**Four-axis benchtop glue dispenser**

**Who and why**
- Small electronics and assembly shops, ordering from our catalogue, glue long parts by hand, one side at a time.
- They need a bench machine that glues four like parts at once with four syringes, and turns the parts so that every long side is done in one set-up.

**Work**
- Parts up to 300 mm long, each within a 55 mm circle about its turning axis; 2 kg for all four.
- Needle reach 300 × 300 × 80 mm; the heads carry 3 kg.
- Speeds: 500 mm/s level, 150 mm/s upright, 360°/s turning. Repeatability 0.05 mm.
- The shop changes over to other work itself; work holders return to within 0.1 mm.

**Glue**
- Must take 30 ml barrels of 24.5 to 26 mm outside diameter, with Luer lock needles.
- Pressure adjustable to 5.5 bar; no drip between parts.
- The four tips can be lined up with the syringes in place.

**Fits into**
- 230 V mains by an IEC C13 cord, rated power 200 W; filtered air at up to 7 bar.
- Our teach pendant (M16 plug) and the line controller (M12 plug).
- A dry indoor bench 650 mm deep. With everything at its stops: 700 wide, 1,050 deep, 650 high.
- 60 kg at most, for two people to lift.

**Safety**
- Heads stay up when power fails.
- One stop button cuts motors and glue.
- Moving parts of the drives are out of reach of fingers.

**Business**
- 100 a year; a middle-priced product, so cost matters, but not before accuracy.
- We are a machine builder with our own sheet-metal and machining shop. There is no money for moulds or dies, and one fitter builds each machine with hand tools.

# The design

**What the brief asks of the structure**

I plan on about 15 kg for the table with its turning fixture and 6 kg for the cross carriage with its heads. With the work and the heads' load, 17 kg moves front to back (Y) and 9 kg moves sideways (X). Glue needles push on nothing, so weight, acceleration and a run into the stops are the load cases.

**Decisions**

1. **The table moves and the bridge stands still.**
   - The fixture is 635 mm long and travels 310, so it sweeps 948 mm over its screw heads. The base itself is only 565 deep.
   - A travelling bridge needs a base at least as long as the fixture, and a drive that keeps two legs some 500 mm apart in step.
   - A one-sided arm would hold 9 kg about 400 mm from its post, which is 35 N m.

2. **Two bearers carry the accuracy, and sheet steel carries the rest.**
   - The base is a welded 2 mm steel shell. Under its deck lie two aluminium bearers, 20 thick. The Y bed is screwed to both, and the rear one also takes the bridge's columns, so 6 mm dowels in one milled piece locate bed and bridge.
   - A full 540 × 565 × 20 aluminium plate would weigh 16.5 kg against about 2.5 kg for the bearers, and would break the 60 kg limit.

3. **X and Y share one belt slide.**
   - At 500 mm/s a screw of lead 10 turns at 3,000 rpm, where a stepper has little torque left. A 20-tooth pulley of 3 mm pitch moves 60 mm a turn and needs 500 rpm.
   - The rated 60 N takes 60 × 9.55 mm = 0.57 N m from a 1.2 N m motor. It accelerates the table at 60/17 = 3.5 m/s².
   - One of 3,200 steps is 60/3,200 = 0.019 mm.
   - Each belt run is set to 60 N, so 120 N pulls on the shaft 21 mm from the flange. The motor must be the kind rated for 200 N at 20 mm.
   - The rails are 430 long: half is 155 of travel, 52 to the blocks' ends and 8 for the buffer to give. At full speed the table brings it ½ × 17 × 0.5² = 2.1 J; whether 8 mm is enough has to be worked out from the buffer's data. One rail lies against pins, and its blocks against a rib of the carriage.

4. **One motor turns four bars.**
   - A 2:1 belt drives the second spindle, and three link belts join the others. Four motors would add three motors of 0.7 kg to the moving table, and three more drivers.
   - 2 kg of work lying 15 mm off its axes needs 20 × 0.015 = 0.3 N m. The drive is rated at 1 N m, which is 0.5 N m at the motor.
   - The motor lies between the middle bars, and this sets the 87 mm spacing. With the motor at the middle of its tensioning slots, the turning corners of the bars pass its body by 0.8 mm; at 84 mm they would strike it. Slid right up, the motor would just touch the bars, so its belt is fitted and tensioned before they go in.
   - Slit, clamping pulley hubs let the fitter level all four bars on a straightedge.

5. **The work bars drop in from above.**
   - They are 24 mm square aluminium. With 5 N in the middle of 519 mm between bearings, a bar sags 5 × 519³/(48 × 69,000 × 27,648) = 0.008 mm.
   - An 11.94 tongue sits in a 12.00 slot in each steel chuck. A dowel at the drive end sets the length, and two M4 screws hold the bar.

6. **Z is a ball screw with a brake.**
   - A self-locking screw of lead 3 would need 3,000 rpm for 150 mm/s. Lead 10 needs 900 rpm but runs back under load.
   - A 0.5 N m brake, closed without power, holds 0.5 × 2π/0.010 = 314 N against 53 N of heads and load. A spring takes part of the weight off the motor.
   - The screw hangs from two bearings at its top, and its lower end is free. Two cheeks reach round the fixed cover to the head plate.
   - The stops stand 84 mm apart. The home sensor switches 2 mm below the upper one, 80 mm is for work, and 2 mm is margin at the lower one. Stops 80 mm apart would leave 78 below the sensor and no margin. The blocks stay 3.5 mm inside the rails' ends.

7. **Each head is set by hand and has its own valve.**
   - Holders slide along a T-slot to match the bars. A barrel slides up to 3 mm for height, and a thumb screw presses it against two trim screws, which move the tip of a 26 mm barrel 0.35 mm each way, and that of a slimmer one further. For this the ring is bored 27.5 mm, which leaves 0.75 mm a side; a bore of 26.5 would leave 0.25. The holder's screws have button heads, since cap heads would stop the barrel first.
   - Two regulators serve a pair of heads each. Every valve vents through its own venturi, which draws the glue back.

8. **Leads and the stop circuit.**
   - Drag chains of 40 mm bend radius serve X and Y. X and Z leads climb a 28 × 13 duct in the right column.
   - The stop button drops two relays in series, which cut drivers and valves, and the Z brake closes.

**Made without moulds or dies**

- Shell, covers and brackets: DC01 steel, cut by laser and bent, with rolled shoulders on the hoods and the Z cover. The bearers have 0.4 mm of play a side in the welded and coated shell.
- Bed, beam, carriages, stands and Z plates: 6061-T6 aluminium, milled. Rail seats, motor seat and pin holes are cut in one set-up, so they agree.
- Front bearer: sawn from flat bar.
- Spindles: 303 stainless steel, turned, with slots milled in V-blocks.
- Bought: rails, motors, belts, pulleys, ball screw, bearings, chains, syringes, air parts, supply and drivers.

**Building and service**

1. Weld and coat the shell; fit bearers, Y slide, risers and Y cover.
2. Fit the control panel.
3. Build the turning fixture on its table, screw the table to the risers, then drop in the bars, level them and fit the hoods.
4. Build the Z unit on the bench, join it to the bridge and bolt the bridge down from below.
5. Fit the Z cover, cheeks, head bar, holders and syringes.
6. Fit the rear panel, then the floor with the electrics on it. Plug in through the side hatches, which later give access to fuse, valves and Y belt.

**Check against the brief**

- Work size: met. Needles cover 300 mm of each bar, centred 318 − 314.5 = 3.5 mm behind the middle of its nest holes, so the nests must set a full-length part back by that much. Along the work, the nearest corner, on the chain bracket, is 36 mm from a turning axis; the work needs 27.5.
- Reach: met, 300 × 300 inside stops at 310, and upright 84 − 2 − 2 = 80 mm between the home sensor and the lower margin.
- Loads of 2 and 3 kg: met by the drives' ratings, with 0.3 of 1 N m in turning and 53 of 110 N in lifting.
- Speeds: motor speeds worked out above, and 120 rpm for turning; to be tested under load.
- Repeatability 0.05: to be tested. There are no encoders, so a lost step goes unnoticed until the next homing.
- Changeover 0.1: met across the slot, with 0.06 of play; along the bar to be tested.
- Barrels, Luer needles and 5.5 bar: met; the regulators give 0.2 to 5.5 bar and the Luer lock syringes take 7. Tip setting: met, with at least 0.75 mm of room a side in the ring for every barrel up to 26 mm. Drip: to be tested.
- Mains cord, 7 bar air and both plugs: met, with a C14 inlet, air parts for 7 bar or more, and M16 and M12 sockets. The supply gives 200 W, so at full output its losses take the draw at the plug past the rated 200 W. The drivers' currents must be set to keep within it; the draw is to be measured.
- Bench depth: met, about 582 of 650 mm with knobs and sockets. The table overhangs the bench at its stops.
- Room in use: met, 631 × 948 × 576 mm against 700 × 1,050 × 650.
- Mass: estimated at 50 to 54 kg; to be weighed.
- Heads held without power: met, 314 N against 53 N.
- Stop button: met for cutting motors and glue, open for reach. It is a latching mushroom head 30 mm across, since a flat button of 15 mm asks for a fingertip. It stands 24 mm off the panel, 16 mm beyond the start button, where a palm can hit it while the table stands back, and its rim clears the program selector's frame by 1.7 mm. At the front stop the hood covers it by 138 + 6 = 144 mm, so it must move to where the table never passes over it.
- Fingers: missed on X, Y and Z. The turning drive is closed by a hood and guard, but the X carriage runs in open slots 32 and 34 mm wide, and the Z saddle in openings 25 mm wide at the cover's sides. On Y, a gap 11 mm high runs along under the cover's edge, 76 − 10 = 66 mm from the belt, where such a slot asks for 100 mm (ISO 13857). Bellows that travel with the carriages and the saddle must close all these openings; to be tested with a finger probe. Their folded length has to be worked out and may lengthen the slides.
- Dry bench: met; the housing is not watertight.
- Tooling: met, no moulds or dies, only drill jigs. Cost and the fitter's hours: not costed. One fitter with hand tools: not shown; the press fits and the lifting of the bridge have to be worked out.

Trade-offs I accept:

- With all four heads working, a pattern must be narrower than 87 mm, and at the normal spacing no single needle reaches all four bars.
- The bed plate alone would sag 166 × 494³/(48 × 69,000 × 13,680) = 0.44 mm under the table. The rails screwed to it stiffen it several times over; the rest must be measured.
- About 11 N m twists the beam plate 5,500 × 246/(26,000 × 50,000) = 1.04 mrad, which lowers the needles by 0.19 mm, rails not counted. Both errors repeat, so the program can teach them out.

To the buyer: the model that follows doesn't yet have the bellows asked for above, and its stop button still sits where the table passes over it. The bellows must be fitted and the button moved before its release.

design.py (build123d, millimetres) builds the pieces and their assembly, and ends with product, the parts list, where each made piece names the folder of its shop programs. Part 1 of 4:

FILE: design.py
"""Four-axis benchtop glue dispenser: four syringes on an X-Z bridge, over four turning work bars on a Y table."""
import itertools
import math
from functools import cache

from build123d import *


# Base: a welded shell of sheet steel
BASE_W, BASE_D, BASE_Z, DECK = 540, 565, 12, 120
SHEET, COVER, THIN, NOSE_R = 2, 1.5, 1.2, 22
WALL_X = BASE_W / 2 - SHEET
SHELL_PLAY = 0.4  # a side, round all that goes into a welded and coated shell
BEARER_X = WALL_X - SHELL_PLAY
HATCH_AT, HATCH_CUT, HATCH_SIZE, HATCH_HOLES = (262, 66), (332, 76), (364, 88), (174, 26)  # in both side walls, as y and z
UNDER = DECK - SHEET
REAR_Y = BASE_D - SHEET
FLOOR_Z = BASE_Z - SHEET
LEDGE = 30  # the side walls' foot flange
FOOT_X, FOOT_YS, FLOOR_SCREW_Y = 250, (70, 525), 295
RECESS_W, RECESS_TOP, PANEL_Y = 368, 103, 30
PANEL_W, PANEL_SCREW_X, PANEL_SCREW_ZS = 416, 199, (28, 82)
OPENING_W, OPENING_YS = 120, (70, 539)  # in the deck, under the Y cover
BEARER_T, FRONT_BEARER_YS, REAR_BEARER_Y, PAD_X = 20, (35, 70), 528, 200
BEARER_Z = UNDER - BEARER_T
BEARER_MID = UNDER - BEARER_T / 2
FRONT_WALL_SCREW_YS, REAR_WALL_SCREW_Y = (44, 61), 470
DECK_SCREW = (-237, 464)
BED_SCREW_X, BED_SCREW_YS, BED_DOWEL_X, POST_X = 38, (55, 549), 25, 60
REAR_SCREW_XS, SILL_SCREW_XS, SILL_Z, SILL_SCREW_Z = (-195, -100, 100, 195), (-130, 0, 130), 30, 23

# Control panel, as x and z
REGULATORS, GAUGES, DIAL_Z = (-158, -100), (-43, 15), 57
GLUE_BUTTON_XS, ROUND_Z, SQUARE_Z = (54, 80), 73, 42
START, STOP, SELECTOR, ROCKER = (131, 71), (131, 43), (105, 62), (161, 62)
SELECTOR_CUT, ROCKER_CUT = (19, 20), (22, 28.5)

# Rear panel, as x and z
INLET, FAN, AIR_INLET, PENDANT, LINE, EARTH = (195, 60), (-195, 62), (-75, 42), (70, 60), (100, 60), (145, 45)
PENDANT_D, LINE_D = 16, 12  # neither plug fits the other's socket
INLET_CUT, INLET_PITCH, FAN_PITCH = (27.5, 32), 40, 50
SUCK_BACK_XS, SUCK_BACK_Z = (-135, -105, -75, -45), 72
SHELL_EARTH, PANEL_EARTH = (254, 180), (198, 55)  # studs in the right wall's ledge (x, y) and the control panel (x, z)

# On the floor, as x and y
SUPPLY, SUPPLY_HOLES = (175, 340), (25, 75)
DRIVER_X, DRIVER_YS, DRIVER_PITCH = -185, (190, 290, 390, 490), 88
BOARD_AT, BOARD_SIZE, BOARD_HOLES, BOARD_T, BOARD_Z = (0, 190), (170, 110), (80, 50), 2, 20
MANIFOLD, MANIFOLD_SIZE, MANIFOLD_SCREW_X = (0, 340), (84, 30, 20), 18
VALVE_XS, VALVE_SCREW_Y, GALLERY_Y, GALLERY_Z = (-27, -9, 9, 27), 11.5, 6.5, 7
AIR_BORE, EXHAUST_AT = 2.5, 10
SPLITTER, SPLITTER_PITCH, SPLITTER_PORTS = (-80, 440), 80, range(-30, 31, 12)
VENT_XS, VENT_Y = range(100, 221, 15), 130
# The board's plugs, from its middle
DRIVER_POWER = [(x, 46) for x in (-66, -53, -40, -27)]
DRIVER_SIGNAL = [(-78, y) for y in (-24, -8, 8, 24)]
VALVE_PLUGS = [(x, 46) for x in (-12, -2, 8, 18)]
BUTTON_PLUGS = [(x, -47) for x in (-34, -24, -14, -4, 6)]
SENSOR_PLUGS = [(78, y) for y in (-30, -17, -4, 9)]
PORT_PLUGS = [(66, y) for y in (-12, 4)]
FAN_PLUG, BRAKE_PLUG, SUPPLY_PLUG, STOP_PLUG, SELECTOR_PLUG = (30, 46), (41, 46), (64, 46), (24, -47), (50, -47)

# The belt slide that X and Y share: x along the travel, z up from the rails' seat
TRAVEL = 155  # to the buffers; programs keep within 150, and 8 more of rail let a buffer give
BED_W, BED_T, GAUGE = 95, 12, 35
RAIL_15 = dict(w=15, h=10, pitch=40, holes=11, length=430, top=16, gap=4, block_w=32, block_l=42, bx=20, by=25, deep=4)
BLOCK_PITCH, CARRIAGE_L, CARRIAGE_T, CHANNEL_W, CHANNEL_Z = 62, 92, 16, 38, 24
PIN, PIN_GRIP, RAIL_PIN_XS, RAIL_PIN_H, RIB_W, RIB_H = 4, 6, (-160, 0, 160), 2.5, 4, 2  # the master rail lies against pins, and its blocks against a rib
CARRIAGE_Z = RAIL_15["top"]
CARRIAGE_TOP = CARRIAGE_Z + CARRIAGE_T
BUFFER_D, BUFFER_L, BUFFER_Z, STOP_SIZE, STOP_Y, STOP_SCREW = 20, 15, 26.5, (16, 18, 36), -37, 7
STOP_X = TRAVEL + CARRIAGE_L / 2 + BUFFER_L
TOOTH, BELT_BACK, BELT_LAND, BELT_TIP = 3, 0.8, 0.4, 1.5  # HTD 3M, from the pitch line
PINION, BELT_W, BELT_Z, PULLEY_X = 20, 15, 9, 205.5  # the belt is set to 60 N a run
PINION_R = PINION * TOOTH / (2 * math.pi)
HUB_L, FLANGE_T, TRACK_PLAY = 7.5, 1.2, 1.3
CLAMP_L, CLAMP_SCREW_X, CLAMP_SCREW_Z, BLOCK_SCREW_X, BLOCK_SCREW_Y = 36, 6, 20, 13, 14.5
SLIDE_END, SLIDE_T, SLIDE_W, SLIDE_SCREW_X, SLIDE_SCREW_Y, IDLER_SLOT = -170, 8, 30, -181, 8, 26
LUG_X, LUG_T, LUG_SCREW_Y = -156, 12, 9.5
SENSOR_X, SENSOR_SCREW, SENSOR_PITCH = -219.5, 9.5, 7
FLAG_T, FLAG_L, FLAG_HOLES, FLAG_HOLE_Z, FLAG_Z = 1, 24, (7, 18), 4.5, 17
NEMA_S, NEMA_P, NEMA_PILOT, NEMA_FLANGE = 56.4, 47.14, 38.1, 5  # NEMA 23 flange
MOTOR_L, MOTOR_SHAFT, Z_MOTOR_L, Z_MOTOR_SHAFT = 56, (8, 30), 41, (6.35, 21)
BRAKE_D, BRAKE_L = 48, 19  # a slim brake on the Z motor's rear end

# Y axis and table
Y_MID = 305
Y_BODY, Y_WING = 58, 90
Y_COVER_W, Y_COVER_YS, Y_COVER_TOP, Y_COVER_LIP = 152, (34, 563), 140, 9
Y_COVER_POST = Y_COVER_TOP - SHEET - DECK
RISER_X, RISER_W, RISER_YS, RISER_SCREW_YS, RISER_DOWEL_YS = 84, 12, (259, 503), (276, 306, 342), (266, 331)
RISER_Z = BEARER_Z + CARRIAGE_TOP
TABLE_DOWEL_Y, TABLE_PITCH = 391, 34
TABLE_SCREW_YS = [TABLE_DOWEL_Y + k * TABLE_PITCH for k in range(-3, 4) if k]
TABLE_Z, TABLE_T, TABLE_WAIST, TABLE_END = 143, 10, 260, 86
TABLE_TOP = TABLE_Z + TABLE_T
HOOD_W, HOOD_D, HOOD_ZS, HOOD_R, HOOD_YS = 380, 60, (142, 246), 25, (17, 652)
HOOD_SCREW_XS, HOOD_SIDE_SCREW = (-140, -59, 59, 140), 31
HOOD_SCREW_Z = TABLE_Z + TABLE_T / 2
TABLE_W = HOOD_W - 2 * (COVER + SHELL_PLAY)

# A axis: four spindles along y
PITCH, AXIS_Z = 87, 220
STATIONS = [(k - 1.5) * PITCH for k in range(4)]
STAND_T, STAND_R, STAND_NECK, STAND_FOOT, STAND_FOOT_H, STAND_SCREW_X, STAND_GROOVE, WEB_TOP = 16, 23, 30, 56, 16, 20, 1, 12
STAND_Z = TABLE_TOP - STAND_GROOVE
DRIVE_Y, TAIL_Y = 574, 71  # the stands' inner faces
CHUCK_D, DRIVE_CHUCK, TAIL_CHUCK, SHOULDER_D, SHOULDER_L = 28, 46, 30, 13.5, 1
JOURNAL, DRIVE_JOURNAL, TAIL_JOURNAL, FLAT_FROM, FLAT_DEPTH = 10, 72, 20, 20, 0.5
SEAT_FIT, HUB_FIT = 0.01, -0.02  # on the journal: m5 in the bearings, whose C3 clearance allows for it, and a slip fit in the pulleys
CLIP_GROOVE = (9.6, 1.1)  # DIN 471 10 x 1
BAR, TONGUE_W, TONGUE_L, TONGUE_DROP, TONGUE_GAP, NEST_PITCH = 24, 12, 20, 6, 4, 310
TONGUE_CHAMFER, CHAMFER_RUN, BAR_SCREW_AT, BAR_DOWEL_AT = 1, 1.5, 6, 15  # screw and dowel from the chuck's face
BAR_YS = (TAIL_Y + SHOULDER_L + TAIL_CHUCK, DRIVE_Y - SHOULDER_L - DRIVE_CHUCK)
WHEEL, TWIN, A_BELT_W, A_MOTOR_DROP, WHEEL_AT, TWIN_AT = 40, 24, 9, 27.8, 17.5, 38.5
A_TAKE_UP, NUT_POCKET = 2, (7.2, 5.5)  # the A motor slides up and down to tension its belt
ROLLER_D, ROLLER_W, ROLLER_HUB, ROLLER_DROP, ROLLER_TAKE_UP = 22, 11, 13, 12, 4  # a roller in a slot tensions each link belt
ANGLE_W, ANGLE_T, ANGLE_FOOT, ANGLE_SCREW = 24, 4, 22, (7, 15)
COLLAR_D, COLLAR_L, COLLAR_AT, INDEX_R = 20, 8, 20, 18.5
BEARING_6900, BEARING_608 = (10, 22, 6), (8, 22, 7)
STAND_FIT, THRUST_FIT = 0.01, -0.015  # H7 where the inner rings are tight, N7 where they slide
BORE_GROOVE, CLIP_T = (23, 1.1), 1  # DIN 472 22 x 1 between the bearings of a pair
INSET = (STAND_T - CLIP_T) / 2 - BEARING_6900[2]
CLIP_AT = STAND_T - INSET
GUARD_FOOT, GUARD_FOOT_W, GUARD_SCREW = 17, 340, 10

# Drag chains
CHAIN_W, CHAIN_H, CHAIN_R, CHAIN_WALL, LINK, LOWER_LINKS, UPPER_LINKS, CHAIN_SCREW = 34, 20, 40, 1.5, 20, 7, 5, 8
Y_CHAIN, X_CHAIN = (223, 375), (-100, 539)  # the middle of each bend, as x and y
Y_BRACKET_T, Y_BRACKET_XS, Y_BRACKET_YS, Y_BRACKET_SCREWS = 4, (106, 160, 239), (455, 505), (118, (465, 495))
CHAIN_HOLE_Y = 545

# Bridge
COLUMN_X, COLUMN_T, COLUMN_Y, COLUMN_TOP = 244, 20, 445, 443
COLUMN_MID = COLUMN_X + COLUMN_T / 2
COLUMN_SCREW_YS, DOWEL_YS = (457, 496, 553), (483, 541)
DUCT_YS, DUCT_DEPTH, DUCT_TOP, DUCT_LAP, DUCT_SCREW_ZS = (506, 534), 13, 380, 10, (160, 300)
BEAM_Y, BEAM_Z, BEAM_SEAT, BEAM_SCREW_DZS, TRAY_SCREW_XS = 490, 376, 2, (-35, 0, 35), (-140, -20, 20, 140)
FASCIA_Y, FASCIA_Z, FASCIA_LIP = 446, 327, 10
EAR_Y, EAR_ZS, BACK_SCREW_ZS, ROOF_Y = 461, (360, 410), (345, 425), 488
TRAY_Z = FASCIA_Z + COVER
SPACER_ZS, SPACER_SCREW_X, X_BRACKET_W, X_BRACKET_SCREWS, X_BRACKET_STEP = (445, 457), 26, 34, (7, 446), (514, 428)
BUNDLE_XS, BUNDLE_H, TIE_Y, TIE_Z, TIE_W, TIE_T = (33, 63), 5.2, 505, 462, 2.5, 1  # wires and tubes are tied to the bracket above and behind the roof's edge

# Z unit
Z_RANGE = (-41, 43)  # 80 for work, 2 above the home sensor's edge and 2 of margin below; at the lower stop the needles are 2 over the bars
Z_W, Z_FRONT, Z_SEAT, Z_PLATE_T, Z_BOTTOM, Z_TOP = 100, 372, 432, 10, 311, 574
Z_CAP_R = 10  # inside the cap's shoulders, the least that the rolls give
Z_SILL, CAP_SCREW_X = Z_BOTTOM + 12, 25
RAIL_12 = dict(w=12, h=8, pitch=25, holes=7, length=170, top=13, gap=3, block_w=27, block_l=35, bx=15, by=20, deep=3.5)
Z_GAUGE, Z_BLOCK_ZS, Z_RAIL_MID, Z_PIN_DZ = 36, (393, 435), 416, 62
SCREW_Y, SCREW_D, SCREW_LEAD, NUT_D, NUT_PCD, NUT_FLANGE = 403, 12, 10, 24, 32, 10
NUT_HOUSING_W, HOUSING_FRONT, HOUSING_ZS, SADDLE_TOP = 35, 386, (375, 405), 455
THRUST_W, THRUST_ZS, MOUNT_W, MOUNT_ZS, MOUNT_SCREW_X = 40, (451, 468), 60, (503, 511), 12
THRUST_SCREW_Z, MOUNT_POCKET, WELL_D, WELL_Z = 462.5, 2, 42, 318
COUPLING_ZS, SILL_XS, BACK_SILL_X = (477, 502), (-35, 0, 35), 22
Z_SENSOR, SPRING_AT, SPRING_ZS, SPRING_D, SPRING_WIRE, POST_D = (-43, 520), (40, 399), (380, 553), 16, 1.4, 6
SPRING_L = SPRING_ZS[1] - SPRING_ZS[0] + POST_D + SPRING_WIRE
Z_LEAD_D, Z_LEAD_HOLE, Z_LEAD_ZS, Z_COVER_EDGE, Z_COVER_STEP = 10, (-38, 550), (544, 561), 407, 506  # leads of sensor, motor and brake
Z_COVER_SCREWS = [(382, Z_BOTTOM + 6), (398, Z_BOTTOM + 6), (Z_SEAT + 5, 515), (Z_SEAT + 5, 540)]  # as y and z
SADDLE_Y = Z_SEAT - RAIL_12["top"]

# Heads
FACE_W, FACE_Y, FACE_ZS, WINDOW_W, WINDOW_ZS, FACE_SCREW_ZS = 130, 355, (319, 527), 60, (388, 488), (474, 518)
CHEEK_X = FACE_W / 2 - Z_PLATE_T
CHEEK_Z, CHEEK_SCREW_ZS = 383, (393, 414, 435)
HEAD_BAR_L, HEAD_BAR_T, HEAD_BAR_H, SLOT_Z, HEAD_BAR_SCREW_DZ = 300, 12, 38, 358, 12
T_SLOT = dict(mouth=4.5, lip=3, room=7.6, depth=7)  # for DIN 557 M4 square nuts
HEAD_BAR_Y = FACE_Y - HEAD_BAR_T
HOLDER_W, HOLDER_T, HOLDER_ZS, RING_ZS, HOLDER_SCREW_X, HOLDER_HOLE_ZS = 35, 8, (295, 371), (335, 349), 7, (317, 329, 341)
NEEDLE_Y, NEEDLE_Z, BARREL_D, BARREL_SEAT, BARREL_TOP, LUER_D, NOSE_D = 318, 275, 25, 301, 413, 10.6, 14
RING_BORE, FUNNEL_D, TRIM_Y = 27.5, 19, 7  # for 30 ml barrels of 24.5 to 26
FOOT_TOP = BARREL_SEAT + (FUNNEL_D - NOSE_D) / 2
RING_REACH, FOOT_REACH, HOLDER_R = 17, 12, 8

# Threads: pitch, clearance hole, cap head, counterbore, key, nut across flats and height, clinch nut shank and body
THREAD = {3: 0.5, 4: 0.7, 5: 0.8, 6: 1, 8: 1.25}
CLEAR = {3: 3.4, 4: 4.5, 5: 5.5, 6: 6.6, 8: 9}
CAP = {3: 5.5, 4: 7, 5: 8.5, 6: 10, 8: 13}
COUNTERBORE = {3: 6, 4: 8, 5: 10, 6: 11}
KEY = {3: 2.5, 4: 3, 5: 4, 6: 5, 8: 6}
NUT = {"ISO10511 M3": (3, 5.5, 2.4), "ISO10511 M4": (4, 7, 3.2), "ISO10511 M5": (5, 8, 4.7), "ISO4032 M4": (4, 7, 3.2), "ISO4035 M8x1": (8, 13, 4), "ISO4035 M5x0.5": (5, 8, 2.7)}
CLINCH = {4: (5.4, 7.9), 5: (6.4, 8.7)}
LOCK_NUT_H = {3: 4, 4: 5, 5: 6.2}
COUNTERSINK = {3: 6.8, 4: 9}
STANDOFF_D, LEAD_IN = 4.2, 0.5

UP, DOWN, RIGHT, LEFT, BACK, FRONT = (0, 0, 1), (0, 0, -1), (1, 0, 0), (-1, 0, 0), (0, 1, 0), (0, -1, 0)
CUT = Mode.SUBTRACT
STANDING = (Align.CENTER, Align.CENTER, Align.MIN)
ACROSS_Y = Plane(origin=(0, 0, 0), x_dir=RIGHT, z_dir=FRONT)


def both(v):
    return (-v, v)


def mid(pair):
    return (pair[0] + pair[1]) / 2


def grid(*axes):
    """Every point that the given x, y and z values make."""
    return list(itertools.product(*[(a,) if isinstance(a, (int, float)) else a for a in axes]))


def around(centre, dxs, dys):
    return [(centre[0] + dx, centre[1] + dy) for dx, dy in grid(dxs, dys)]


def at(point, way=UP, x=None):
    return Location(Plane(origin=point, z_dir=way, x_dir=x))


def block(xs, ys, zs, mode=Mode.ADD):
    with Locations((mid(xs), mid(ys), mid(zs))):
        Box(*(abs(b - a) for a, b in (xs, ys, zs)), mode=mode)


def rod(d, points, way, length, mode=Mode.ADD):
    with Locations(*[at(p, way) for p in points]):
        Cylinder(d / 2, length, align=STANDING, mode=mode)


def pad(plane, us, vs, radius, depth, mode=Mode.ADD):
    """A rectangle with round corners, extruded from the plane."""
    with BuildSketch(plane) as outline:
        with Locations((mid(us), mid(vs))):
            RectangleRounded(abs(us[1] - us[0]), abs(vs[1] - vs[0]), radius)
    extrude(outline.sketch, depth, dir=plane.z_dir, mode=mode)


def slots(plane, points, length, width, depth, turn=0):
    with BuildSketch(plane) as outline:
        with Locations(*points):
            SlotOverall(length, width, rotation=turn)
    extrude(outline.sketch, depth, dir=plane.z_dir, mode=CUT)


def shaped(plane, corners, depth, mode=Mode.ADD):
    """An outline through (u, v) or (u, v, corner radius), extruded from the plane."""
    with BuildSketch(plane) as outline:
        Polygon(*[c[:2] for c in corners], align=None)
        for u, v, radius in (c for c in corners if len(c) == 3):
            fillet(outline.vertices().sort_by_distance((u, v, 0))[0], radius)
    extrude(outline.sketch, depth, dir=plane.z_dir, mode=mode)


def mirrored(half):
    """The corners of a right half, and then those of the left."""
    return [*half, *[(-c[0], *c[1:]) for c in reversed(half)]]


def folded(plane, path, t, span, r=None):
    """Bent sheet: one face follows the path, the metal lies to its left, and r is the inside radius."""
    r, points = r or t, [Vector(p) for p in path]
    sides = [(b - a).normalized().rotate(Axis.Z, 90) for a, b in zip(points, points[1:])]
    near, far = [], []
    for p, before, after in zip(points, [sides[0], *sides], [*sides, sides[-1]]):
        q, turn = p + (before + after) * (t / (1 + before.dot(after))), round(before.cross(after).Z)
        near.append((p.X, p.Y, r + t * (turn > 0))[:2 + abs(turn)])
        far.append((q.X, q.Y, r + t * (turn < 0))[:2 + abs(turn)])
    shaped(plane.offset(span[0]), near + far[::-1], span[1] - span[0])


def turned(profile, mode=Mode.ADD):
    """A profile of (diameter, z), revolved about z."""
    with BuildSketch(Plane.XZ) as section:
        Polygon(*[(d / 2, z) for d, z in profile], align=None)
    revolve(section.sketch, Axis.Z, mode=mode)


def hole(kind, size, points, way, depth, blind=False, sink=0, pitch=None):
    """Holes from the points along way. plain, reamed, seat and groove take a diameter; clear, countersunk and tapped a thread size."""
    d = CLEAR[size] if kind in ("clear", "countersunk") else size
    with Locations(*[at(p, way) for p in points]):
        if depth:
            Cylinder(d / 2, depth, align=STANDING, mode=CUT)
        if sink:
            Cylinder(COUNTERBORE[size] / 2, sink, align=STANDING, mode=CUT)
        if kind in ("countersunk", "seat", "reamed"):
            mouth = COUNTERSINK[size] if kind == "countersunk" else d + 2 * LEAD_IN
            Cone(mouth / 2, d / 2, (mouth - d) / 2, align=STANDING, mode=CUT)
        if blind and kind == "tapped":
            Cylinder((size - THREAD[size]) / 2, depth + 3 * THREAD[size], align=STANDING, mode=CUT)


# ---------------------------------------------------------------- base
WALL_SCREWS = grid((*FRONT_WALL_SCREW_YS, REAR_WALL_SCREW_Y), BEARER_MID)
CHAIN_FOOT = grid([Y_CHAIN[0] + s for s in both(CHAIN_SCREW)], Y_CHAIN[1] + (LOWER_LINKS - 0.5) * LINK)
DUCT = ((COLUMN_X, COLUMN_X + DUCT_DEPTH), DUCT_YS)
HATCH_SCREWS = around(HATCH_AT, *map(both, HATCH_HOLES))


def make_deck():
    nose = (NOSE_R, DECK - NOSE_R)
    lip = RECESS_TOP + SHEET + 1
    reach = math.sqrt(NOSE_R ** 2 - (lip - nose[1]) ** 2)
    with BuildPart() as deck:
        folded(Plane.YZ, [(BASE_D, DECK), (0, DECK), (0, BASE_Z)], SHEET, both(BASE_W / 2), NOSE_R - SHEET)
        recess = [(nose[0], 0), nose, (nose[0] - 2 * reach, 2 * lip - nose[1]), (nose[0] - 2 * reach, 0)]
        shaped(Plane.YZ.offset(-RECESS_W / 2 - SHEET), recess, RECESS_W + 2 * SHEET, CUT)
        pad(Plane.XY.offset(UNDER), both(OPENING_W / 2), OPENING_YS, 5, SHEET, CUT)
        pad(Plane.XY.offset(UNDER), *DUCT, 4.5, SHEET, CUT)
        hole("clear", 8, grid(both(COLUMN_MID), COLUMN_SCREW_YS, DECK), DOWN, SHEET)
        hole("clear", 6, grid(both(COLUMN_MID), DOWEL_YS, DECK), DOWN, SHEET)
        hole("clear", 3, grid(both(POST_X), BED_SCREW_YS, DECK), DOWN, SHEET)
        hole("clear", 4, [(*p, DECK) for p in (*CHAIN_FOOT, DECK_SCREW)], DOWN, SHEET)
        hole("plain", 14, [(Y_CHAIN[0], CHAIN_HOLE_Y, DECK)], DOWN, SHEET)
    return deck.part


def side_wall(side):
    with BuildPart() as wall:
        folded(ACROSS_Y, [(BASE_W / 2 - LEDGE, BASE_Z), (BASE_W / 2, BASE_Z), (BASE_W / 2, UNDER)], SHEET, (-BASE_D, -SHEET))
        fillet(wall.edges().filter_by(Axis.X).group_by(Axis.Z)[-1].sort_by(Axis.Y)[0], NOSE_R - SHEET)
        block((BASE_W / 2 - LEDGE, WALL_X - SHEET - 3), (REAR_Y, BASE_D), (BASE_Z, BASE_Z + SHEET), CUT)
        hole("clear", 5, [(BASE_W / 2, *p) for p in WALL_SCREWS], LEFT, SHEET)
        pad(Plane.YZ.offset(WALL_X), *[[c + s for s in both(size / 2)] for c, size in zip(HATCH_AT, HATCH_CUT)], 8, SHEET, CUT)
        hole("plain", CLINCH[4][0], [(BASE_W / 2, *p) for p in HATCH_SCREWS], LEFT, SHEET)
        hole("plain", CLINCH[5][0], grid(FOOT_X, (*FOOT_YS, FLOOR_SCREW_Y), BASE_Z), UP, SHEET)
        hole("plain", 14, grid(COLUMN_MID, COLUMN_SCREW_YS, BASE_Z), UP, SHEET)  # for the key of the column screws
        if side < 0:
            mirror(about=Plane.YZ, mode=Mode.REPLACE)
        else:
            hole("plain", 4, [(*SHELL_EARTH, BASE_Z)], UP, SHEET)
    return wall.part


def make_right_wall():
    return side_wall(1)


def make_left_wall():
    return side_wall(-1)


def make_side_hatch():  # through the hatches the base is wired, and fuse, valves and Y belt are reached
    with BuildPart() as hatch:
        pad(Plane.XY, *[both(size / 2) for size in HATCH_SIZE], 5, COVER)
        hole("clear", 4, grid(*map(both, HATCH_HOLES), 0), UP, COVER)
    return hatch.part


def make_recess_liner():
    half, top, ear_top = RECESS_W / 2, RECESS_TOP + SHEET, RECESS_TOP - 13
    with BuildPart() as liner:
        folded(ACROSS_Y, mirrored([(half + SHEET, BASE_Z), (half + SHEET, top)]), SHEET, (-PANEL_Y, -1))
        block(both(PANEL_W / 2), (PANEL_Y - 3 * SHEET, PANEL_Y), (BASE_Z, ear_top + SHEET), CUT)
        folded(Plane.XY, [(PANEL_W / 2, PANEL_Y), (half, PANEL_Y), (half, PANEL_Y / 2)], SHEET, (BASE_Z, ear_top))
        folded(Plane.XY, [(-half, PANEL_Y / 2), (-half, PANEL_Y), (-PANEL_W / 2, PANEL_Y)], SHEET, (BASE_Z, ear_top))
        hole("plain", CLINCH[4][0], grid(both(PANEL_SCREW_X), PANEL_Y, PANEL_SCREW_ZS), FRONT, SHEET)
    return liner.part


ROUND_BUTTONS = [*grid(GLUE_BUTTON_XS, ROUND_Z), START]
SQUARE_BUTTONS = grid(GLUE_BUTTON_XS, SQUARE_Z)
BUTTONS = [*ROUND_BUTTONS, STOP, *SQUARE_BUTTONS]


def make_control_panel():
    face = ACROSS_Y.offset(-PANEL_Y)
    with BuildPart() as panel:
        pad(face, both(PANEL_W / 2), (BASE_Z, UNDER - 2), 2, -SHEET)
        for d, places in ((28.5, grid(REGULATORS, DIAL_Z)), (40.5, grid(GAUGES, DIAL_Z)), (16.2, BUTTONS), (CLEAR[4], grid(both(PANEL_SCREW_X), PANEL_SCREW_ZS)), (4, [PANEL_EARTH])):
            hole("plain", d, [(x, PANEL_Y, z) for x, z in places], BACK, SHEET)
        for (x, z), (w, h) in ((SELECTOR, SELECTOR_CUT), (ROCKER, ROCKER_CUT)):
            pad(face, (x - w / 2, x + w / 2), (z - h / 2, z + h / 2), 0.5, -SHEET, CUT)
    return panel.part


FAN_HOLES = grid([FAN[0] + s for s in both(FAN_PITCH / 2)], [FAN[1] + s for s in both(FAN_PITCH / 2)])
INLET_HOLES = grid([INLET[0] + s for s in both(INLET_PITCH / 2)], INLET[1])
REAR_SCREWS, SILL_SCREWS, SUCK_BACKS = grid(REAR_SCREW_XS, BEARER_MID), grid(SILL_SCREW_XS, SILL_SCREW_Z), grid(SUCK_BACK_XS, SUCK_BACK_Z)


def make_rear_panel():
    face = ACROSS_Y.offset(-REAR_Y)
    with BuildPart() as panel:
        pad(face, both(WALL_X - 0.3), (BASE_Z + SHEET + 0.3, UNDER - 0.3), 3, -SHEET)
        for d, places in ((CLEAR[4], REAR_SCREWS + SILL_SCREWS + FAN_HOLES), (CLEAR[3], INLET_HOLES), (PENDANT_D + 0.2, [PENDANT]), (LINE_D + 0.2, [LINE]), (14.2, [AIR_INLET]), (10.2, SUCK_BACKS), (4, [EARTH])):
            hole("plain", d, [(x, REAR_Y, z) for x, z in places], BACK, SHEET)
        pad(face, [INLET[0] + s for s in both(INLET_CUT[0] / 2)], [INLET[1] + s for s in both(INLET_CUT[1] / 2)], 2, -SHEET, CUT)  # IEC 60320 C14 with fuse
        for dz, length in ((0, 56), (7, 54), (14, 46), (21, 34)):
            slots(face, [(FAN[0], FAN[1] + s) for s in set(both(dz))], length, 4.5, -SHEET)
    return panel.part


SUPPLY_SCREWS = around(SUPPLY, *map(both, SUPPLY_HOLES))
AIR_SCREWS = around(MANIFOLD, both(MANIFOLD_SCREW_X), 0) + around(SPLITTER, both(SPLITTER_PITCH / 2), 0)
DRIVER_SCREWS = grid([DRIVER_X + s for s in both(DRIVER_PITCH / 2)], DRIVER_YS)
BOARD_SCREWS = around(BOARD_AT, *map(both, BOARD_HOLES))
EXHAUSTS = around(MANIFOLD, VALVE_XS, MANIFOLD_SIZE[1] / 2 + EXHAUST_AT)


def make_floor():
    half, sill = WALL_X - SHEET, BASE_W / 2 - LEDGE - 2
    with BuildPart() as floor:
        outline = [(RECESS_W / 2, PANEL_Y, 2), (RECESS_W / 2, SHEET, 2), (half, SHEET, 3), (half, REAR_Y - 3 * SHEET, 3)]
        shaped(Plane.XY.offset(FLOOR_Z), mirrored(outline), SHEET)
        folded(Plane.YZ, [(REAR_Y - 20, FLOOR_Z), (REAR_Y, FLOOR_Z), (REAR_Y, SILL_Z)], SHEET, both(sill))
        for d, places in ((CLEAR[5], grid(both(FOOT_X), (*FOOT_YS, FLOOR_SCREW_Y))), (CLEAR[4], SUPPLY_SCREWS + AIR_SCREWS), (CLINCH[4][0], DRIVER_SCREWS), (STANDOFF_D, BOARD_SCREWS), (8, EXHAUSTS)):
            hole("plain", d, [(*p, FLOOR_Z) for p in places], UP, SHEET)
        hole("plain", CLINCH[4][0], [(x, REAR_Y, z) for x, z in SILL_SCREWS], FRONT, SHEET)
        slots(Plane.XY.offset(FLOOR_Z), grid(VENT_XS, VENT_Y), 60, 5, SHEET, 90)
    return floor.part


def make_front_bearer():
    with BuildPart() as bearer:
        block(both(BEARER_X), FRONT_BEARER_YS, (BEARER_Z, UNDER))
        hole("tapped", 6, grid(both(BED_SCREW_X), BED_SCREW_YS[0], BEARER_Z), UP, BEARER_T)
        hole("tapped", 3, grid(both(POST_X), BED_SCREW_YS[0], UNDER), DOWN, 6, blind=True)
        for side in (-1, 1):
            hole("tapped", 5, grid(side * BEARER_X, FRONT_WALL_SCREW_YS, BEARER_MID), (-side, 0, 0), 12, blind=True)
    return bearer.part


def make_rear_bearer():
    with BuildPart() as bearer:
        outline = [(OPENING_W / 2, OPENING_YS[1], 10.5), (OPENING_W / 2 + 25, REAR_BEARER_Y, 10.5), (PAD_X, REAR_BEARER_Y, 12), (PAD_X, COLUMN_Y, 4), (BEARER_X, COLUMN_Y), (BEARER_X, REAR_Y)]
        shaped(Plane.XY.offset(BEARER_Z), mirrored(outline), BEARER_T)
        pad(Plane.XY.offset(BEARER_Z), *DUCT, 4.5, BEARER_T, CUT)
        hole("tapped", 6, grid(both(BED_SCREW_X), BED_SCREW_YS[1], UNDER), DOWN, BEARER_T)
        hole("tapped", 3, grid(both(POST_X), BED_SCREW_YS[1], UNDER), DOWN, 6, blind=True)
        hole("clear", 8, grid(both(COLUMN_MID), COLUMN_SCREW_YS, UNDER), DOWN, BEARER_T)
        hole("reamed", 6, grid(both(COLUMN_MID), DOWEL_YS, UNDER), DOWN, BEARER_T)
        hole("reamed", 6, grid(both(BED_DOWEL_X), BED_SCREW_YS[1], BEARER_Z), UP, BEARER_T)
        hole("tapped", 4, [(*p, UNDER) for p in (*CHAIN_FOOT, DECK_SCREW)], DOWN, 10, blind=True)
        hole("plain", 20, [(Y_CHAIN[0], CHAIN_HOLE_Y, UNDER)], DOWN, BEARER_T)
        hole("tapped", 4, [(x, REAR_Y, z) for x, z in REAR_SCREWS], FRONT, 10, blind=True)
        for side in (-1, 1):
            hole("tapped", 5, [(side * BEARER_X, REAR_WALL_SCREW_Y, BEARER_MID)], (-side, 0, 0), 12, blind=True)
    return bearer.part


def make_valve_manifold():  # each half has a pressure gallery for its two valves, and each valve its own exhaust port
    length, width, height = MANIFOLD_SIZE
    with BuildPart() as manifold:
        block(both(length / 2), both(width / 2), (0, height))
        for side in (-1, 1):
            hole("plain", 4.2, [(side * length / 2, -GALLERY_Y, GALLERY_Z)], (-side, 0, 0), length / 2 - 6, blind=True)
            hole("tapped", 5, [(side * length / 2, -GALLERY_Y, GALLERY_Z)], (-side, 0, 0), 7)
        hole("tapped", 5, grid(VALVE_XS, width / 2, GALLERY_Z), FRONT, 8, blind=True)
        hole("plain", AIR_BORE, grid(VALVE_XS, both(GALLERY_Y), height), DOWN, height - GALLERY_Z, blind=True)
        hole("tapped", 3, grid(VALVE_XS, both(VALVE_SCREW_Y), height), DOWN, 7, blind=True)
        hole("tapped", 4, grid(both(MANIFOLD_SCREW_X), 0, 0), UP, 9, blind=True)
    return manifold.part


def make_motion_board():
    with BuildPart() as board:
        block(both(BOARD_SIZE[0] / 2), both(BOARD_SIZE[1] / 2), (0, BOARD_T))
        hole("plain", 3.2, grid(*map(both, BOARD_HOLES), 0), UP, BOARD_T)
    return board.part


# ---------------------------------------------------------------- the belt slides of X and Y
def rail_holes(rail):
    return [(k - (rail["holes"] - 1) / 2) * rail["pitch"] for k in range(rail["holes"])]


NEMA_HOLES = grid(both(NEMA_P / 2), both(NEMA_P / 2))
BLOCKS = grid(both(BLOCK_PITCH / 2), both(GAUGE))
BLOCK_SCREWS = [p for centre in BLOCKS for p in around(centre, both(RAIL_15["bx"] / 2), both(RAIL_15["by"] / 2))]
STOP_SCREWS = grid(both(STOP_X + STOP_SCREW), STOP_Y)
SENSOR_SCREWS = around((SENSOR_X - SENSOR_SCREW, GAUGE), 0, both(SENSOR_PITCH / 2))
RAIL_PINS = grid(RAIL_PIN_XS, (RAIL_15["w"] + PIN) / 2 - GAUGE)
FLAG_SCREWS = grid(-CARRIAGE_L / 2, [GAUGE + y for y in FLAG_HOLES], FLAG_Z + FLAG_HOLE_Z)


def slide_bed(xs):
    block(xs, both(BED_W / 2), (-BED_T, 0))
    slots(Plane.XY, [(-PULLEY_X, 0)], IDLER_SLOT + 8, IDLER_SLOT, -BED_T)
    hole("seat", NEMA_PILOT + 0.1, [(PULLEY_X, 0, -BED_T)], UP, BED_T)
    hole("tapped", 5, [(PULLEY_X + x, y, 0) for x, y in NEMA_HOLES], DOWN, BED_T)
    hole("tapped", 3, grid(rail_holes(RAIL_15), both(GAUGE), 0) + [(*p, 0) for p in SENSOR_SCREWS], DOWN, 8, blind=True)
    hole("clear", 6, [(*p, 0) for p in STOP_SCREWS], DOWN, BED_T)
    hole("reamed", PIN, [(*p, 0) for p in RAIL_PINS], DOWN, BED_T)
    hole("tapped", 4, grid(SLIDE_SCREW_X, both(SLIDE_SCREW_Y), 0) + grid(LUG_X, both(LUG_SCREW_Y), 0), DOWN, BED_T)


def make_y_bed():
    with BuildPart() as bed:
        slide_bed((FRONT_BEARER_YS[0] - Y_MID, REAR_Y - 2 - Y_MID))
        hole("clear", 6, grid([y - Y_MID for y in BED_SCREW_YS], both(BED_SCREW_X), 0), DOWN, BED_T)
        hole("reamed", 6, grid(BED_SCREW_YS[1] - Y_MID, both(BED_DOWEL_X), 0), DOWN, BED_T)
    return bed.part


def make_beam():
    half = COLUMN_X + BEAM_SEAT
    with BuildPart() as beam:
        slide_bed(both(half))
        for side in (-1, 1):
            hole("tapped", 6, grid(side * half, BEAM_SCREW_DZS, -BED_T / 2), (-side, 0, 0), 11.5, blind=True)
        hole("tapped", 4, grid(TRAY_SCREW_XS, -BED_W / 2, -BED_T / 2), BACK, 9, blind=True)
    return beam.part


def slide_carriage(ys):
    block(both(CARRIAGE_L / 2), ys, (CARRIAGE_Z, CARRIAGE_TOP))
    block(both(CARRIAGE_L / 2), both(CHANNEL_W / 2), (CARRIAGE_Z, CHANNEL_Z), CUT)
    datum = RAIL_15["block_w"] / 2 - GAUGE
    block(both(CARRIAGE_L / 2), (datum, datum + RIB_W), (CARRIAGE_Z - RIB_H, CHANNEL_Z))
    hole("clear", 3, [(*p, CARRIAGE_TOP) for p in BLOCK_SCREWS], DOWN, CARRIAGE_T, sink=3.5)
    hole("clear", 3, grid(both(BLOCK_SCREW_X), BLOCK_SCREW_Y, CARRIAGE_TOP), DOWN, CARRIAGE_TOP - CHANNEL_Z, sink=3.5)
    hole("tapped", 3, FLAG_SCREWS, RIGHT, 6, blind=True)


def make_y_carriage():
    with BuildPart() as carriage:
        slide_carriage(both(Y_WING))
        for side in (-1, 1):
            block(both(CARRIAGE_L / 2), (side * Y_BODY, side * Y_WING), (CARRIAGE_Z, CHANNEL_Z), CUT)
        hole("tapped", 4, grid([y - Y_MID for y in RISER_SCREW_YS], both(RISER_X), CARRIAGE_TOP), DOWN, CARRIAGE_TOP - CHANNEL_Z)
        hole("reamed", PIN, grid([y - Y_MID for y in RISER_DOWEL_YS], both(RISER_X), CARRIAGE_TOP), DOWN, CARRIAGE_TOP - CHANNEL_Z)
    return carriage.part


def make_x_carriage():
    with BuildPart() as carriage:
        slide_carriage((Z_SILL - BEAM_Z, SPACER_ZS[1] - BEAM_Z))
        hole("clear", 5, grid(both(SPACER_SCREW_X), mid(SPACER_ZS) - BEAM_Z, CARRIAGE_TOP), DOWN, CARRIAGE_T)
        hole("tapped", 4, grid(both(X_BRACKET_SCREWS[0]), X_BRACKET_SCREWS[1] - BEAM_Z, CARRIAGE_Z), UP, 10, blind=True)
        hole("tapped", 4, grid(SILL_XS, Z_SILL - BEAM_Z, CARRIAGE_Z + CARRIAGE_T / 2), BACK, 10, blind=True)
    return carriage.part


def make_belt_block():
    face = PINION_R + BELT_BACK
    with BuildPart() as part:
        block(both(CLAMP_L / 2), (face, CHANNEL_W / 2 - 0.4), (BELT_Z - BELT_W / 2, CHANNEL_Z))
        hole("tapped", 3, grid(both(CLAMP_SCREW_X), face, CLAMP_SCREW_Z), BACK, CHANNEL_W / 2 - 0.4 - face)
        hole("tapped", 3, grid(both(BLOCK_SCREW_X), BLOCK_SCREW_Y, CHANNEL_Z), DOWN, 9, blind=True)
    return part.part


JAW_BACK, JAW_GROOVE = PINION_R - 5.2, 2.2


def make_belt_jaw():  # grooved for an HTD 3M belt
    land, low, top = PINION_R - BELT_LAND + 0.05, BELT_Z - BELT_W / 2, CHANNEL_Z - 0.3
    with BuildPart() as jaw:
        block(both(CLAMP_L / 2), (JAW_BACK, land), (low, top))
        block(both(CLAMP_L / 2), (land, PINION_R + BELT_BACK), (top - 1.5, top))  # the heel that it rocks on
        grooves = [(k * TOOTH, low) for k in range(-CLAMP_L // (2 * TOOTH), CLAMP_L // (2 * TOOTH) + 1)]
        slots(ACROSS_Y.offset(-land), grooves, 2 * BELT_W + JAW_GROOVE, JAW_GROOVE, BELT_TIP - BELT_LAND + 0.15, 90)
        hole("clear", 3, grid(both(CLAMP_SCREW_X), land, CLAMP_SCREW_Z), FRONT, land - JAW_BACK)
    return jaw.part


def make_stop_block():  # it carries a buffer on its face at x = 0
    length, width, height = STOP_SIZE
    with BuildPart() as part:
        block((0, length), both(width / 2), (0, height))
        hole("tapped", 6, [(0, 0, BUFFER_Z)], RIGHT, length)
        hole("tapped", 6, [(STOP_SCREW, 0, 0)], UP, 12, blind=True)
    return part.part


def make_idler_slide():
    under = Plane.XY.offset(-BED_T)
    with BuildPart() as slide:
        pad(under, (-PULLEY_X - 16, SLIDE_END), both(SLIDE_W / 2), 2, -SLIDE_T)
        rod(IDLER_SLOT - 0.2, [(-PULLEY_X, 0, -BED_T)], UP, BED_T - 1)
        slots(under, grid(SLIDE_SCREW_X, both(SLIDE_SCREW_Y)), 12.5, CLEAR[4], -SLIDE_T)
        hole("tapped", 5, [(-PULLEY_X, 0, -1)], DOWN, 12, blind=True)
    return slide.part


def make_tension_lug():
    with BuildPart() as lug:
        pad(Plane.XY.offset(-BED_T), [LUG_X + s for s in both(LUG_T / 2)], both(SLIDE_W / 2), 2, -LUG_T)
        hole("clear", 4, grid(LUG_X, both(LUG_SCREW_Y), -BED_T), DOWN, LUG_T)
        hole("tapped", 4, [(LUG_X + LUG_T / 2, 0, -BED_T - SLIDE_T / 2)], LEFT, LUG_T)
    return lug.part


def make_home_flag():
    with BuildPart() as flag:
        folded(Plane.XY, [(FLAG_L, FLAG_T / 2), (0, FLAG_T / 2), (0, -FLAG_HOLES[1] - 4)], FLAG_T, (0, 12))
        hole("clear", 3, grid(0, [-y for y in FLAG_HOLES], FLAG_HOLE_Z), RIGHT, FLAG_T)
    return flag.part


# ---------------------------------------------------------------- table and turning fixture
def make_y_cover():
    half, relief, (front, rear) = Y_COVER_W / 2, 2.25 * SHEET, Y_COVER_YS
    with BuildPart() as cover:
        folded(ACROSS_Y, mirrored([(half, Y_COVER_TOP - Y_COVER_LIP), (half, Y_COVER_TOP)]), SHEET, (relief - rear, -front - relief))
        folded(Plane.YZ, [(rear, DECK + 0.5), (rear, Y_COVER_TOP), (front, Y_COVER_TOP), (front, DECK + 0.5)], SHEET, both(half - relief))
        hole("countersunk", 3, grid(both(POST_X), BED_SCREW_YS, Y_COVER_TOP), DOWN, SHEET)
    return cover.part


def make_riser():
    with BuildPart() as riser:
        block(both(RISER_W / 2), RISER_YS, (RISER_Z, TABLE_Z))
        hole("clear", 4, grid(0, RISER_SCREW_YS, TABLE_Z), DOWN, TABLE_Z - RISER_Z, sink=4.5)
        hole("tapped", 4, grid(0, TABLE_SCREW_YS, TABLE_Z), DOWN, TABLE_Z - RISER_Z)
        hole("reamed", PIN, grid(0, RISER_DOWEL_YS, RISER_Z), UP, TABLE_Z - RISER_Z)
        hole("reamed", PIN, [(0, TABLE_DOWEL_Y, TABLE_Z)], DOWN, TABLE_Z - RISER_Z)
    return riser.part


CENTRE_SCREW_XS = (-PITCH / 2 - STAND_SCREW_X, 0, PITCH / 2 + STAND_SCREW_X)
STAND_SCREWS = [(x + dx, TAIL_Y - STAND_T / 2) for x in STATIONS for dx in both(STAND_SCREW_X)] + grid(
    [x + dx for x in STATIONS[::3] for dx in both(STAND_SCREW_X)] + list(CENTRE_SCREW_XS), DRIVE_Y + STAND_T / 2)
STAND_DOWELS = grid(STATIONS, TAIL_Y - STAND_T / 2) + grid((*STATIONS[:2], STATIONS[3]), DRIVE_Y + STAND_T / 2)
TRACK_PITCH = A_BELT_W + TRACK_PLAY + FLANGE_T
LINKS = [(x, DRIVE_Y + TWIN_AT + FLANGE_T / 2 + (0.5 + k % 2) * TRACK_PITCH) for k, x in enumerate(STATIONS[:3])]  # each link belt's left spindle and track
ANGLES = [(x + PITCH / 2, y - ROLLER_HUB / 2) for x, y in LINKS]
ANGLE_SCREWS = [p for angle in ANGLES for p in around(angle, both(ANGLE_SCREW[0]), ANGLE_SCREW[1])]
ROLLER_Z = AXIS_Z - ROLLER_DROP
GUARD_Y = DRIVE_Y + STAND_T
GUARD_SCREWS = grid(both(PITCH), GUARD_Y + GUARD_SCREW)
HOOD_SIDE_YS = (HOOD_YS[0] + HOOD_SIDE_SCREW, HOOD_YS[1] - HOOD_SIDE_SCREW)


def make_table():
    front, rear, half, waist = HOOD_YS[0] + COVER, HOOD_YS[1] - COVER, TABLE_W / 2, TABLE_WAIST / 2
    with BuildPart() as table:
        outline = [(half, front, 2), (half, front + TABLE_END, 4), (waist, front + TABLE_END, 12), (waist, rear - TABLE_END, 12), (half, rear - TABLE_END, 4), (half, rear, 2)]
        shaped(Plane.XY.offset(TABLE_Z), mirrored(outline), TABLE_T)
        for y in (TAIL_Y - STAND_T, DRIVE_Y):  # grooves that square the stands
            block(both(half), (y - 0.05, y + STAND_T + 0.05), (STAND_Z, TABLE_TOP), CUT)
        hole("countersunk", 4, grid(both(RISER_X), TABLE_SCREW_YS, TABLE_TOP), DOWN, TABLE_T)
        hole("clear", 5, [(*p, TABLE_Z) for p in STAND_SCREWS], UP, TABLE_T - STAND_GROOVE, sink=5.5)
        hole("reamed", PIN, grid(both(RISER_X), TABLE_DOWEL_Y, TABLE_Z), UP, TABLE_T)
        hole("reamed", PIN, [(*p, STAND_Z) for p in STAND_DOWELS], DOWN, PIN_GRIP + 1, blind=True)
        hole("tapped", 4, [(*p, TABLE_TOP) for p in grid(*Y_BRACKET_SCREWS) + GUARD_SCREWS + ANGLE_SCREWS], DOWN, TABLE_T)
        for y, way in ((front, BACK), (rear, FRONT)):
            hole("tapped", 3, grid(HOOD_SCREW_XS, y, HOOD_SCREW_Z), way, 8, blind=True)
        for side in (-1, 1):
            hole("tapped", 3, grid(side * half, HOOD_SIDE_YS, HOOD_SCREW_Z), (-side, 0, 0), 8, blind=True)
    return table.part


def pair_seat(points, zs, fit):
    """One bore for two bearings of 22, with a lead-in at each end and a circlip's groove in the middle."""
    d, (groove, width) = BEARING_6900[1] + fit, BORE_GROOVE
    hole("seat", d, [(*p, zs[1]) for p in points], DOWN, zs[1] - zs[0])
    hole("seat", d, [(*p, zs[0]) for p in points], UP, 0)
    hole("groove", groove, [(*p, mid(zs) + width / 2) for p in points], DOWN, width)


def stand(xs, screw_xs):
    """Round heads about the spindles at xs, on a neck and a foot. y is up, z runs through the plate."""
    bottom, neck, foot = STAND_Z - AXIS_Z, xs[-1] + STAND_NECK / 2, xs[-1] + STAND_FOOT / 2
    with BuildSketch() as outline:
        Polygon(*mirrored([(foot, bottom), (foot, bottom + STAND_FOOT_H), (neck, bottom + STAND_FOOT_H), (neck, WEB_TOP)]), align=None)
        with Locations(*grid(xs, 0)):
            Circle(STAND_R)
        fillet(outline.vertices().filter_by(lambda v: abs(v.X) < neck + 0.1 and (abs(v.X) > neck - 0.1 and v.Y < 0 or abs(v.Y - WEB_TOP) < 0.1)), 4.5)
    extrude(outline.sketch, STAND_T)
    pair_seat(grid(xs, 0), (0, STAND_T), STAND_FIT)
    hole("reamed", PIN, [(xs[0], bottom, STAND_T / 2)], BACK, PIN_GRIP + 1, blind=True)
    hole("tapped", 5, grid(screw_xs, bottom, STAND_T / 2), BACK, 10, blind=True)


def make_spindle_stand():
    with BuildPart() as part:
        stand([0], both(STAND_SCREW_X))
    return part.part


def make_motor_stand():
    screws, pilot, slide, (width, depth) = [(x, y - A_MOTOR_DROP) for x, y in NEMA_HOLES], NEMA_PILOT + 0.1, 2 * A_TAKE_UP, NUT_POCKET
    with BuildPart() as part:
        stand(both(PITCH / 2), CENTRE_SCREW_XS)
        slots(Plane.XY, [(0, -A_MOTOR_DROP)], pilot + slide, pilot, STAND_T, 90)
        slots(Plane.XY, screws, CLEAR[4] + slide, CLEAR[4], STAND_T, 90)
        slots(Plane.XY, screws, 2 * width + slide, width, depth, 90)  # for square nuts, which the belt guard keeps in
        hole("tapped", 5, [(PITCH / 2, -INDEX_R, STAND_T)], DOWN, STAND_T, pitch=0.5)
    return part.part


def make_roller_angle():
    roller = ROLLER_Z - TABLE_TOP
    with BuildPart() as angle:
        folded(Plane.YZ, [(-ANGLE_T, roller + ROLLER_TAKE_UP + 7), (-ANGLE_T, 0), (ANGLE_FOOT, 0)], ANGLE_T, both(ANGLE_W / 2))
        slots(ACROSS_Y, [(0, roller)], CLEAR[5] + 2 * ROLLER_TAKE_UP, CLEAR[5], ANGLE_T, 90)
        hole("clear", 4, grid(both(ANGLE_SCREW[0]), ANGLE_SCREW[1], 0), UP, ANGLE_T)
    return angle.part


def spindle_profile(chuck, journal):
    """(diameter, z) from the chuck's face; z = 0 is the stand's inner face."""
    face, (groove, width), seat, end = -SHOULDER_L - chuck, CLIP_GROOVE, JOURNAL + SEAT_FIT, JOURNAL + HUB_FIT
    return [(0, face), (CHUCK_D - 2, face), (CHUCK_D, face + 1), (CHUCK_D, -SHOULDER_L), (SHOULDER_D, -SHOULDER_L), (SHOULDER_D, INSET), (seat, INSET), (seat, CLIP_AT),
            (groove, CLIP_AT), (groove, CLIP_AT + width), (end, CLIP_AT + width), (end, journal - LEAD_IN), (end - 2 * LEAD_IN, journal), (0, journal)]

def spindle(chuck, journal):
    face = -SHOULDER_L - chuck
    turned(spindle_profile(chuck, journal))
    slots(Plane(origin=(0, -TONGUE_DROP, face), x_dir=UP, z_dir=BACK), [(0, 0)], 2 * TONGUE_L + TONGUE_W, TONGUE_W, CHUCK_D)  # the bar drops in from above
    hole("tapped", 4, [(0, -TONGUE_DROP, face + BAR_SCREW_AT)], FRONT, CHUCK_D / 2 - TONGUE_DROP)


def make_drive_spindle():
    with BuildPart() as part:
        spindle(DRIVE_CHUCK, DRIVE_JOURNAL)
        hole("reamed", PIN, [(0, -TONGUE_DROP, BAR_DOWEL_AT - SHOULDER_L - DRIVE_CHUCK)], FRONT, CHUCK_D / 2 - TONGUE_DROP)
        block(both(JOURNAL), (JOURNAL / 2 - FLAT_DEPTH, JOURNAL), (FLAT_FROM, DRIVE_JOURNAL), CUT)  # for the set screws
    return part.part


def make_tail_spindle():
    with BuildPart() as part:
        spindle(TAIL_CHUCK, TAIL_JOURNAL)
    return part.part


def make_index_collar():  # the head of its screw passes the index sensor
    with BuildPart() as collar:
        turned([(JOURNAL, 0), (COLLAR_D, 0), (COLLAR_D, COLLAR_L), (JOURNAL, COLLAR_L)])
        hole("tapped", 4, [(0, COLLAR_D / 2, COLLAR_L / 2)], FRONT, (COLLAR_D - JOURNAL) / 2 + 1)
    return collar.part


BAR_SCREW_YS, BAR_DOWEL_YS = [(BAR_YS[0] - inside, BAR_YS[1] + inside) for inside in (BAR_SCREW_AT, BAR_DOWEL_AT)]
TONGUE_X = TONGUE_W / 2 - 0.03
CHAMFER_X = TONGUE_X - TONGUE_CHAMFER + CHAMFER_RUN


def make_work_bar():
    """Alike end for end. The drive spindle's dowel places it lengthwise, and at the tail it is screwed down where it lies."""
    front, rear, tongue = *BAR_YS, TONGUE_X
    with BuildPart() as bar:
        side = [(tongue, front - TONGUE_L, 1), (tongue, front + TONGUE_GAP, 3.5), (BAR / 2, front + TONGUE_GAP),
                (BAR / 2, rear - TONGUE_GAP), (tongue, rear - TONGUE_GAP, 3.5), (tongue, rear + TONGUE_L, 1)]
        shaped(Plane.XY.offset(-BAR / 2), mirrored(side), BAR)
        for ys in ((front - TONGUE_L, front + TONGUE_GAP), (rear - TONGUE_GAP, rear + TONGUE_L)):
            block(both(BAR), ys, (-BAR, -TONGUE_DROP), CUT)
        with BuildSketch(Plane.XY.offset(-TONGUE_DROP)) as lead_in:  # on the tongues' lower edges
            with Locations(*grid(both(CHAMFER_X), (front - TONGUE_L, rear + TONGUE_L))):
                SlotCenterToCenter(2 * TONGUE_L, 2 * CHAMFER_RUN, rotation=90)
        extrude(lead_in.sketch, TONGUE_CHAMFER + 0.2, taper=45, mode=CUT)
        hole("clear", 4, grid(0, BAR_SCREW_YS, BAR / 2), DOWN, BAR / 2 + TONGUE_DROP)
        hole("reamed", PIN, grid(0, BAR_DOWEL_YS, -TONGUE_DROP), UP, BAR / 2 + TONGUE_DROP)
        hole("tapped", 4, grid(0, [mid(BAR_YS) + s for s in both(NEST_PITCH / 2)], BAR / 2), DOWN, 10, blind=True)  # for the nests that hold the work
    return bar.part


def make_hood_wrap():
    with BuildPart() as wrap:
        folded(ACROSS_Y, mirrored(grid(HOOD_W / 2, HOOD_ZS)), COVER, (-HOOD_D, -COVER), HOOD_R - COVER)
        for side in (-1, 1):
            hole("clear", 3, [(side * HOOD_W / 2, HOOD_SIDE_SCREW, HOOD_SCREW_Z)], (-side, 0, 0), COVER)
    return wrap.part


def make_hood_face():
    with BuildPart() as face:
        shaped(ACROSS_Y, mirrored([(HOOD_W / 2, HOOD_ZS[0]), (HOOD_W / 2, HOOD_ZS[1], HOOD_R)]), -COVER)
        hole("clear", 3, grid(HOOD_SCREW_XS, 0, HOOD_SCREW_Z), BACK, COVER)
    return face.part


def make_belt_guard():
    """It closes the rear hood toward the work, so that no finger reaches the belts."""
    with BuildPart() as guard:
        folded(Plane.YZ, [(GUARD_Y, TABLE_TOP + GUARD_FOOT), (GUARD_Y, TABLE_TOP), (GUARD_Y + GUARD_FOOT, TABLE_TOP)], THIN, both(GUARD_FOOT_W / 2))
        shaped(ACROSS_Y.offset(-GUARD_Y), mirrored([(HOOD_W / 2, TABLE_TOP + 3 * THIN), (HOOD_W / 2, HOOD_ZS[1], HOOD_R)]), -THIN)
        hole("plain", 2 * STAND_R - 2, grid(STATIONS, GUARD_Y, AXIS_Z), BACK, THIN)  # the stands cover these three kinds of hole
        hole("plain", 14, [(STATIONS[2], GUARD_Y, AXIS_Z - INDEX_R)], BACK, THIN)
        hole("plain", 38, [(0, GUARD_Y, AXIS_Z - A_MOTOR_DROP)], BACK, THIN)
        hole("clear", 4, [(*p, TABLE_TOP) for p in GUARD_SCREWS], UP, THIN)
    return guard.part


Y_CHAIN_SEAT = DECK + 2 * CHAIN_R
CHAIN_HEAD = grid([Y_CHAIN[0] + s for s in both(CHAIN_SCREW)], Y_CHAIN[1] + (UPPER_LINKS - 0.5) * LINK)


def make_table_chain_bracket():
    t, (inner, step, outer) = Y_BRACKET_T, Y_BRACKET_XS
    with BuildPart() as bracket:
        folded(ACROSS_Y, [(inner, TABLE_Z - t), (step, TABLE_Z - t), (step, Y_CHAIN_SEAT - t), (outer, Y_CHAIN_SEAT - t)], t, [-y for y in Y_BRACKET_YS[::-1]])
        hole("clear", 4, grid(*Y_BRACKET_SCREWS, TABLE_Z), DOWN, t)
        hole("plain", CLINCH[4][0], [(*p, Y_CHAIN_SEAT) for p in CHAIN_HEAD], DOWN, t)
    return bracket.part


# ---------------------------------------------------------------- bridge
DUCT_SCREWS = grid((DUCT_YS[0] - DUCT_LAP / 2, DUCT_YS[1] + DUCT_LAP / 2), DUCT_SCREW_ZS)


def column(side):
    inner, outer, inward = side * COLUMN_X, side * (COLUMN_X + COLUMN_T), (-side, 0, 0)
    face = Plane.YZ.offset(inner)
    with BuildPart() as part:
        block((inner, outer), (COLUMN_Y, BASE_D), (DECK, COLUMN_TOP))
        slots(face, [(BEAM_Y + BED_T / 2, BEAM_Z)], BED_W + BED_T + 0.3, BED_T + 0.1, side * BEAM_SEAT, 90)  # the beam's seat
        hole("clear", 6, grid(outer, BEAM_Y + BED_T / 2, [BEAM_Z + dz for dz in BEAM_SCREW_DZS]), inward, COLUMN_T - BEAM_SEAT, sink=6)
        hole("clear", 4, grid(outer, EAR_Y, EAR_ZS), inward, COLUMN_T, sink=5)
        hole("tapped", 8, grid(side * COLUMN_MID, COLUMN_SCREW_YS, DECK), UP, 20, blind=True)
        hole("reamed", 6, grid(side * COLUMN_MID, DOWEL_YS, DECK), UP, 12, blind=True)
        hole("tapped", 4, grid(side * COLUMN_MID, BASE_D, BACK_SCREW_ZS), FRONT, 9, blind=True)
        if side > 0:  # the duct for wires and tubes
            pad(face, DUCT_YS, (DECK - 20, DUCT_TOP), 6, DUCT_DEPTH, CUT)
            hole("tapped", 3, [(inner, *p) for p in DUCT_SCREWS], RIGHT, 8, blind=True)
    return part.part


def make_left_column():
    return column(-1)


def make_right_column():
    return column(1)


def make_duct_cover():
    with BuildPart() as cover:
        pad(Plane.YZ.offset(COLUMN_X), (DUCT_YS[0] - DUCT_LAP, DUCT_YS[1] + DUCT_LAP), (DECK + 0.5, FASCIA_Z - 0.5), 2, -COVER)
        hole("clear", 3, [(COLUMN_X, *p) for p in DUCT_SCREWS], LEFT, COVER)
    return cover.part
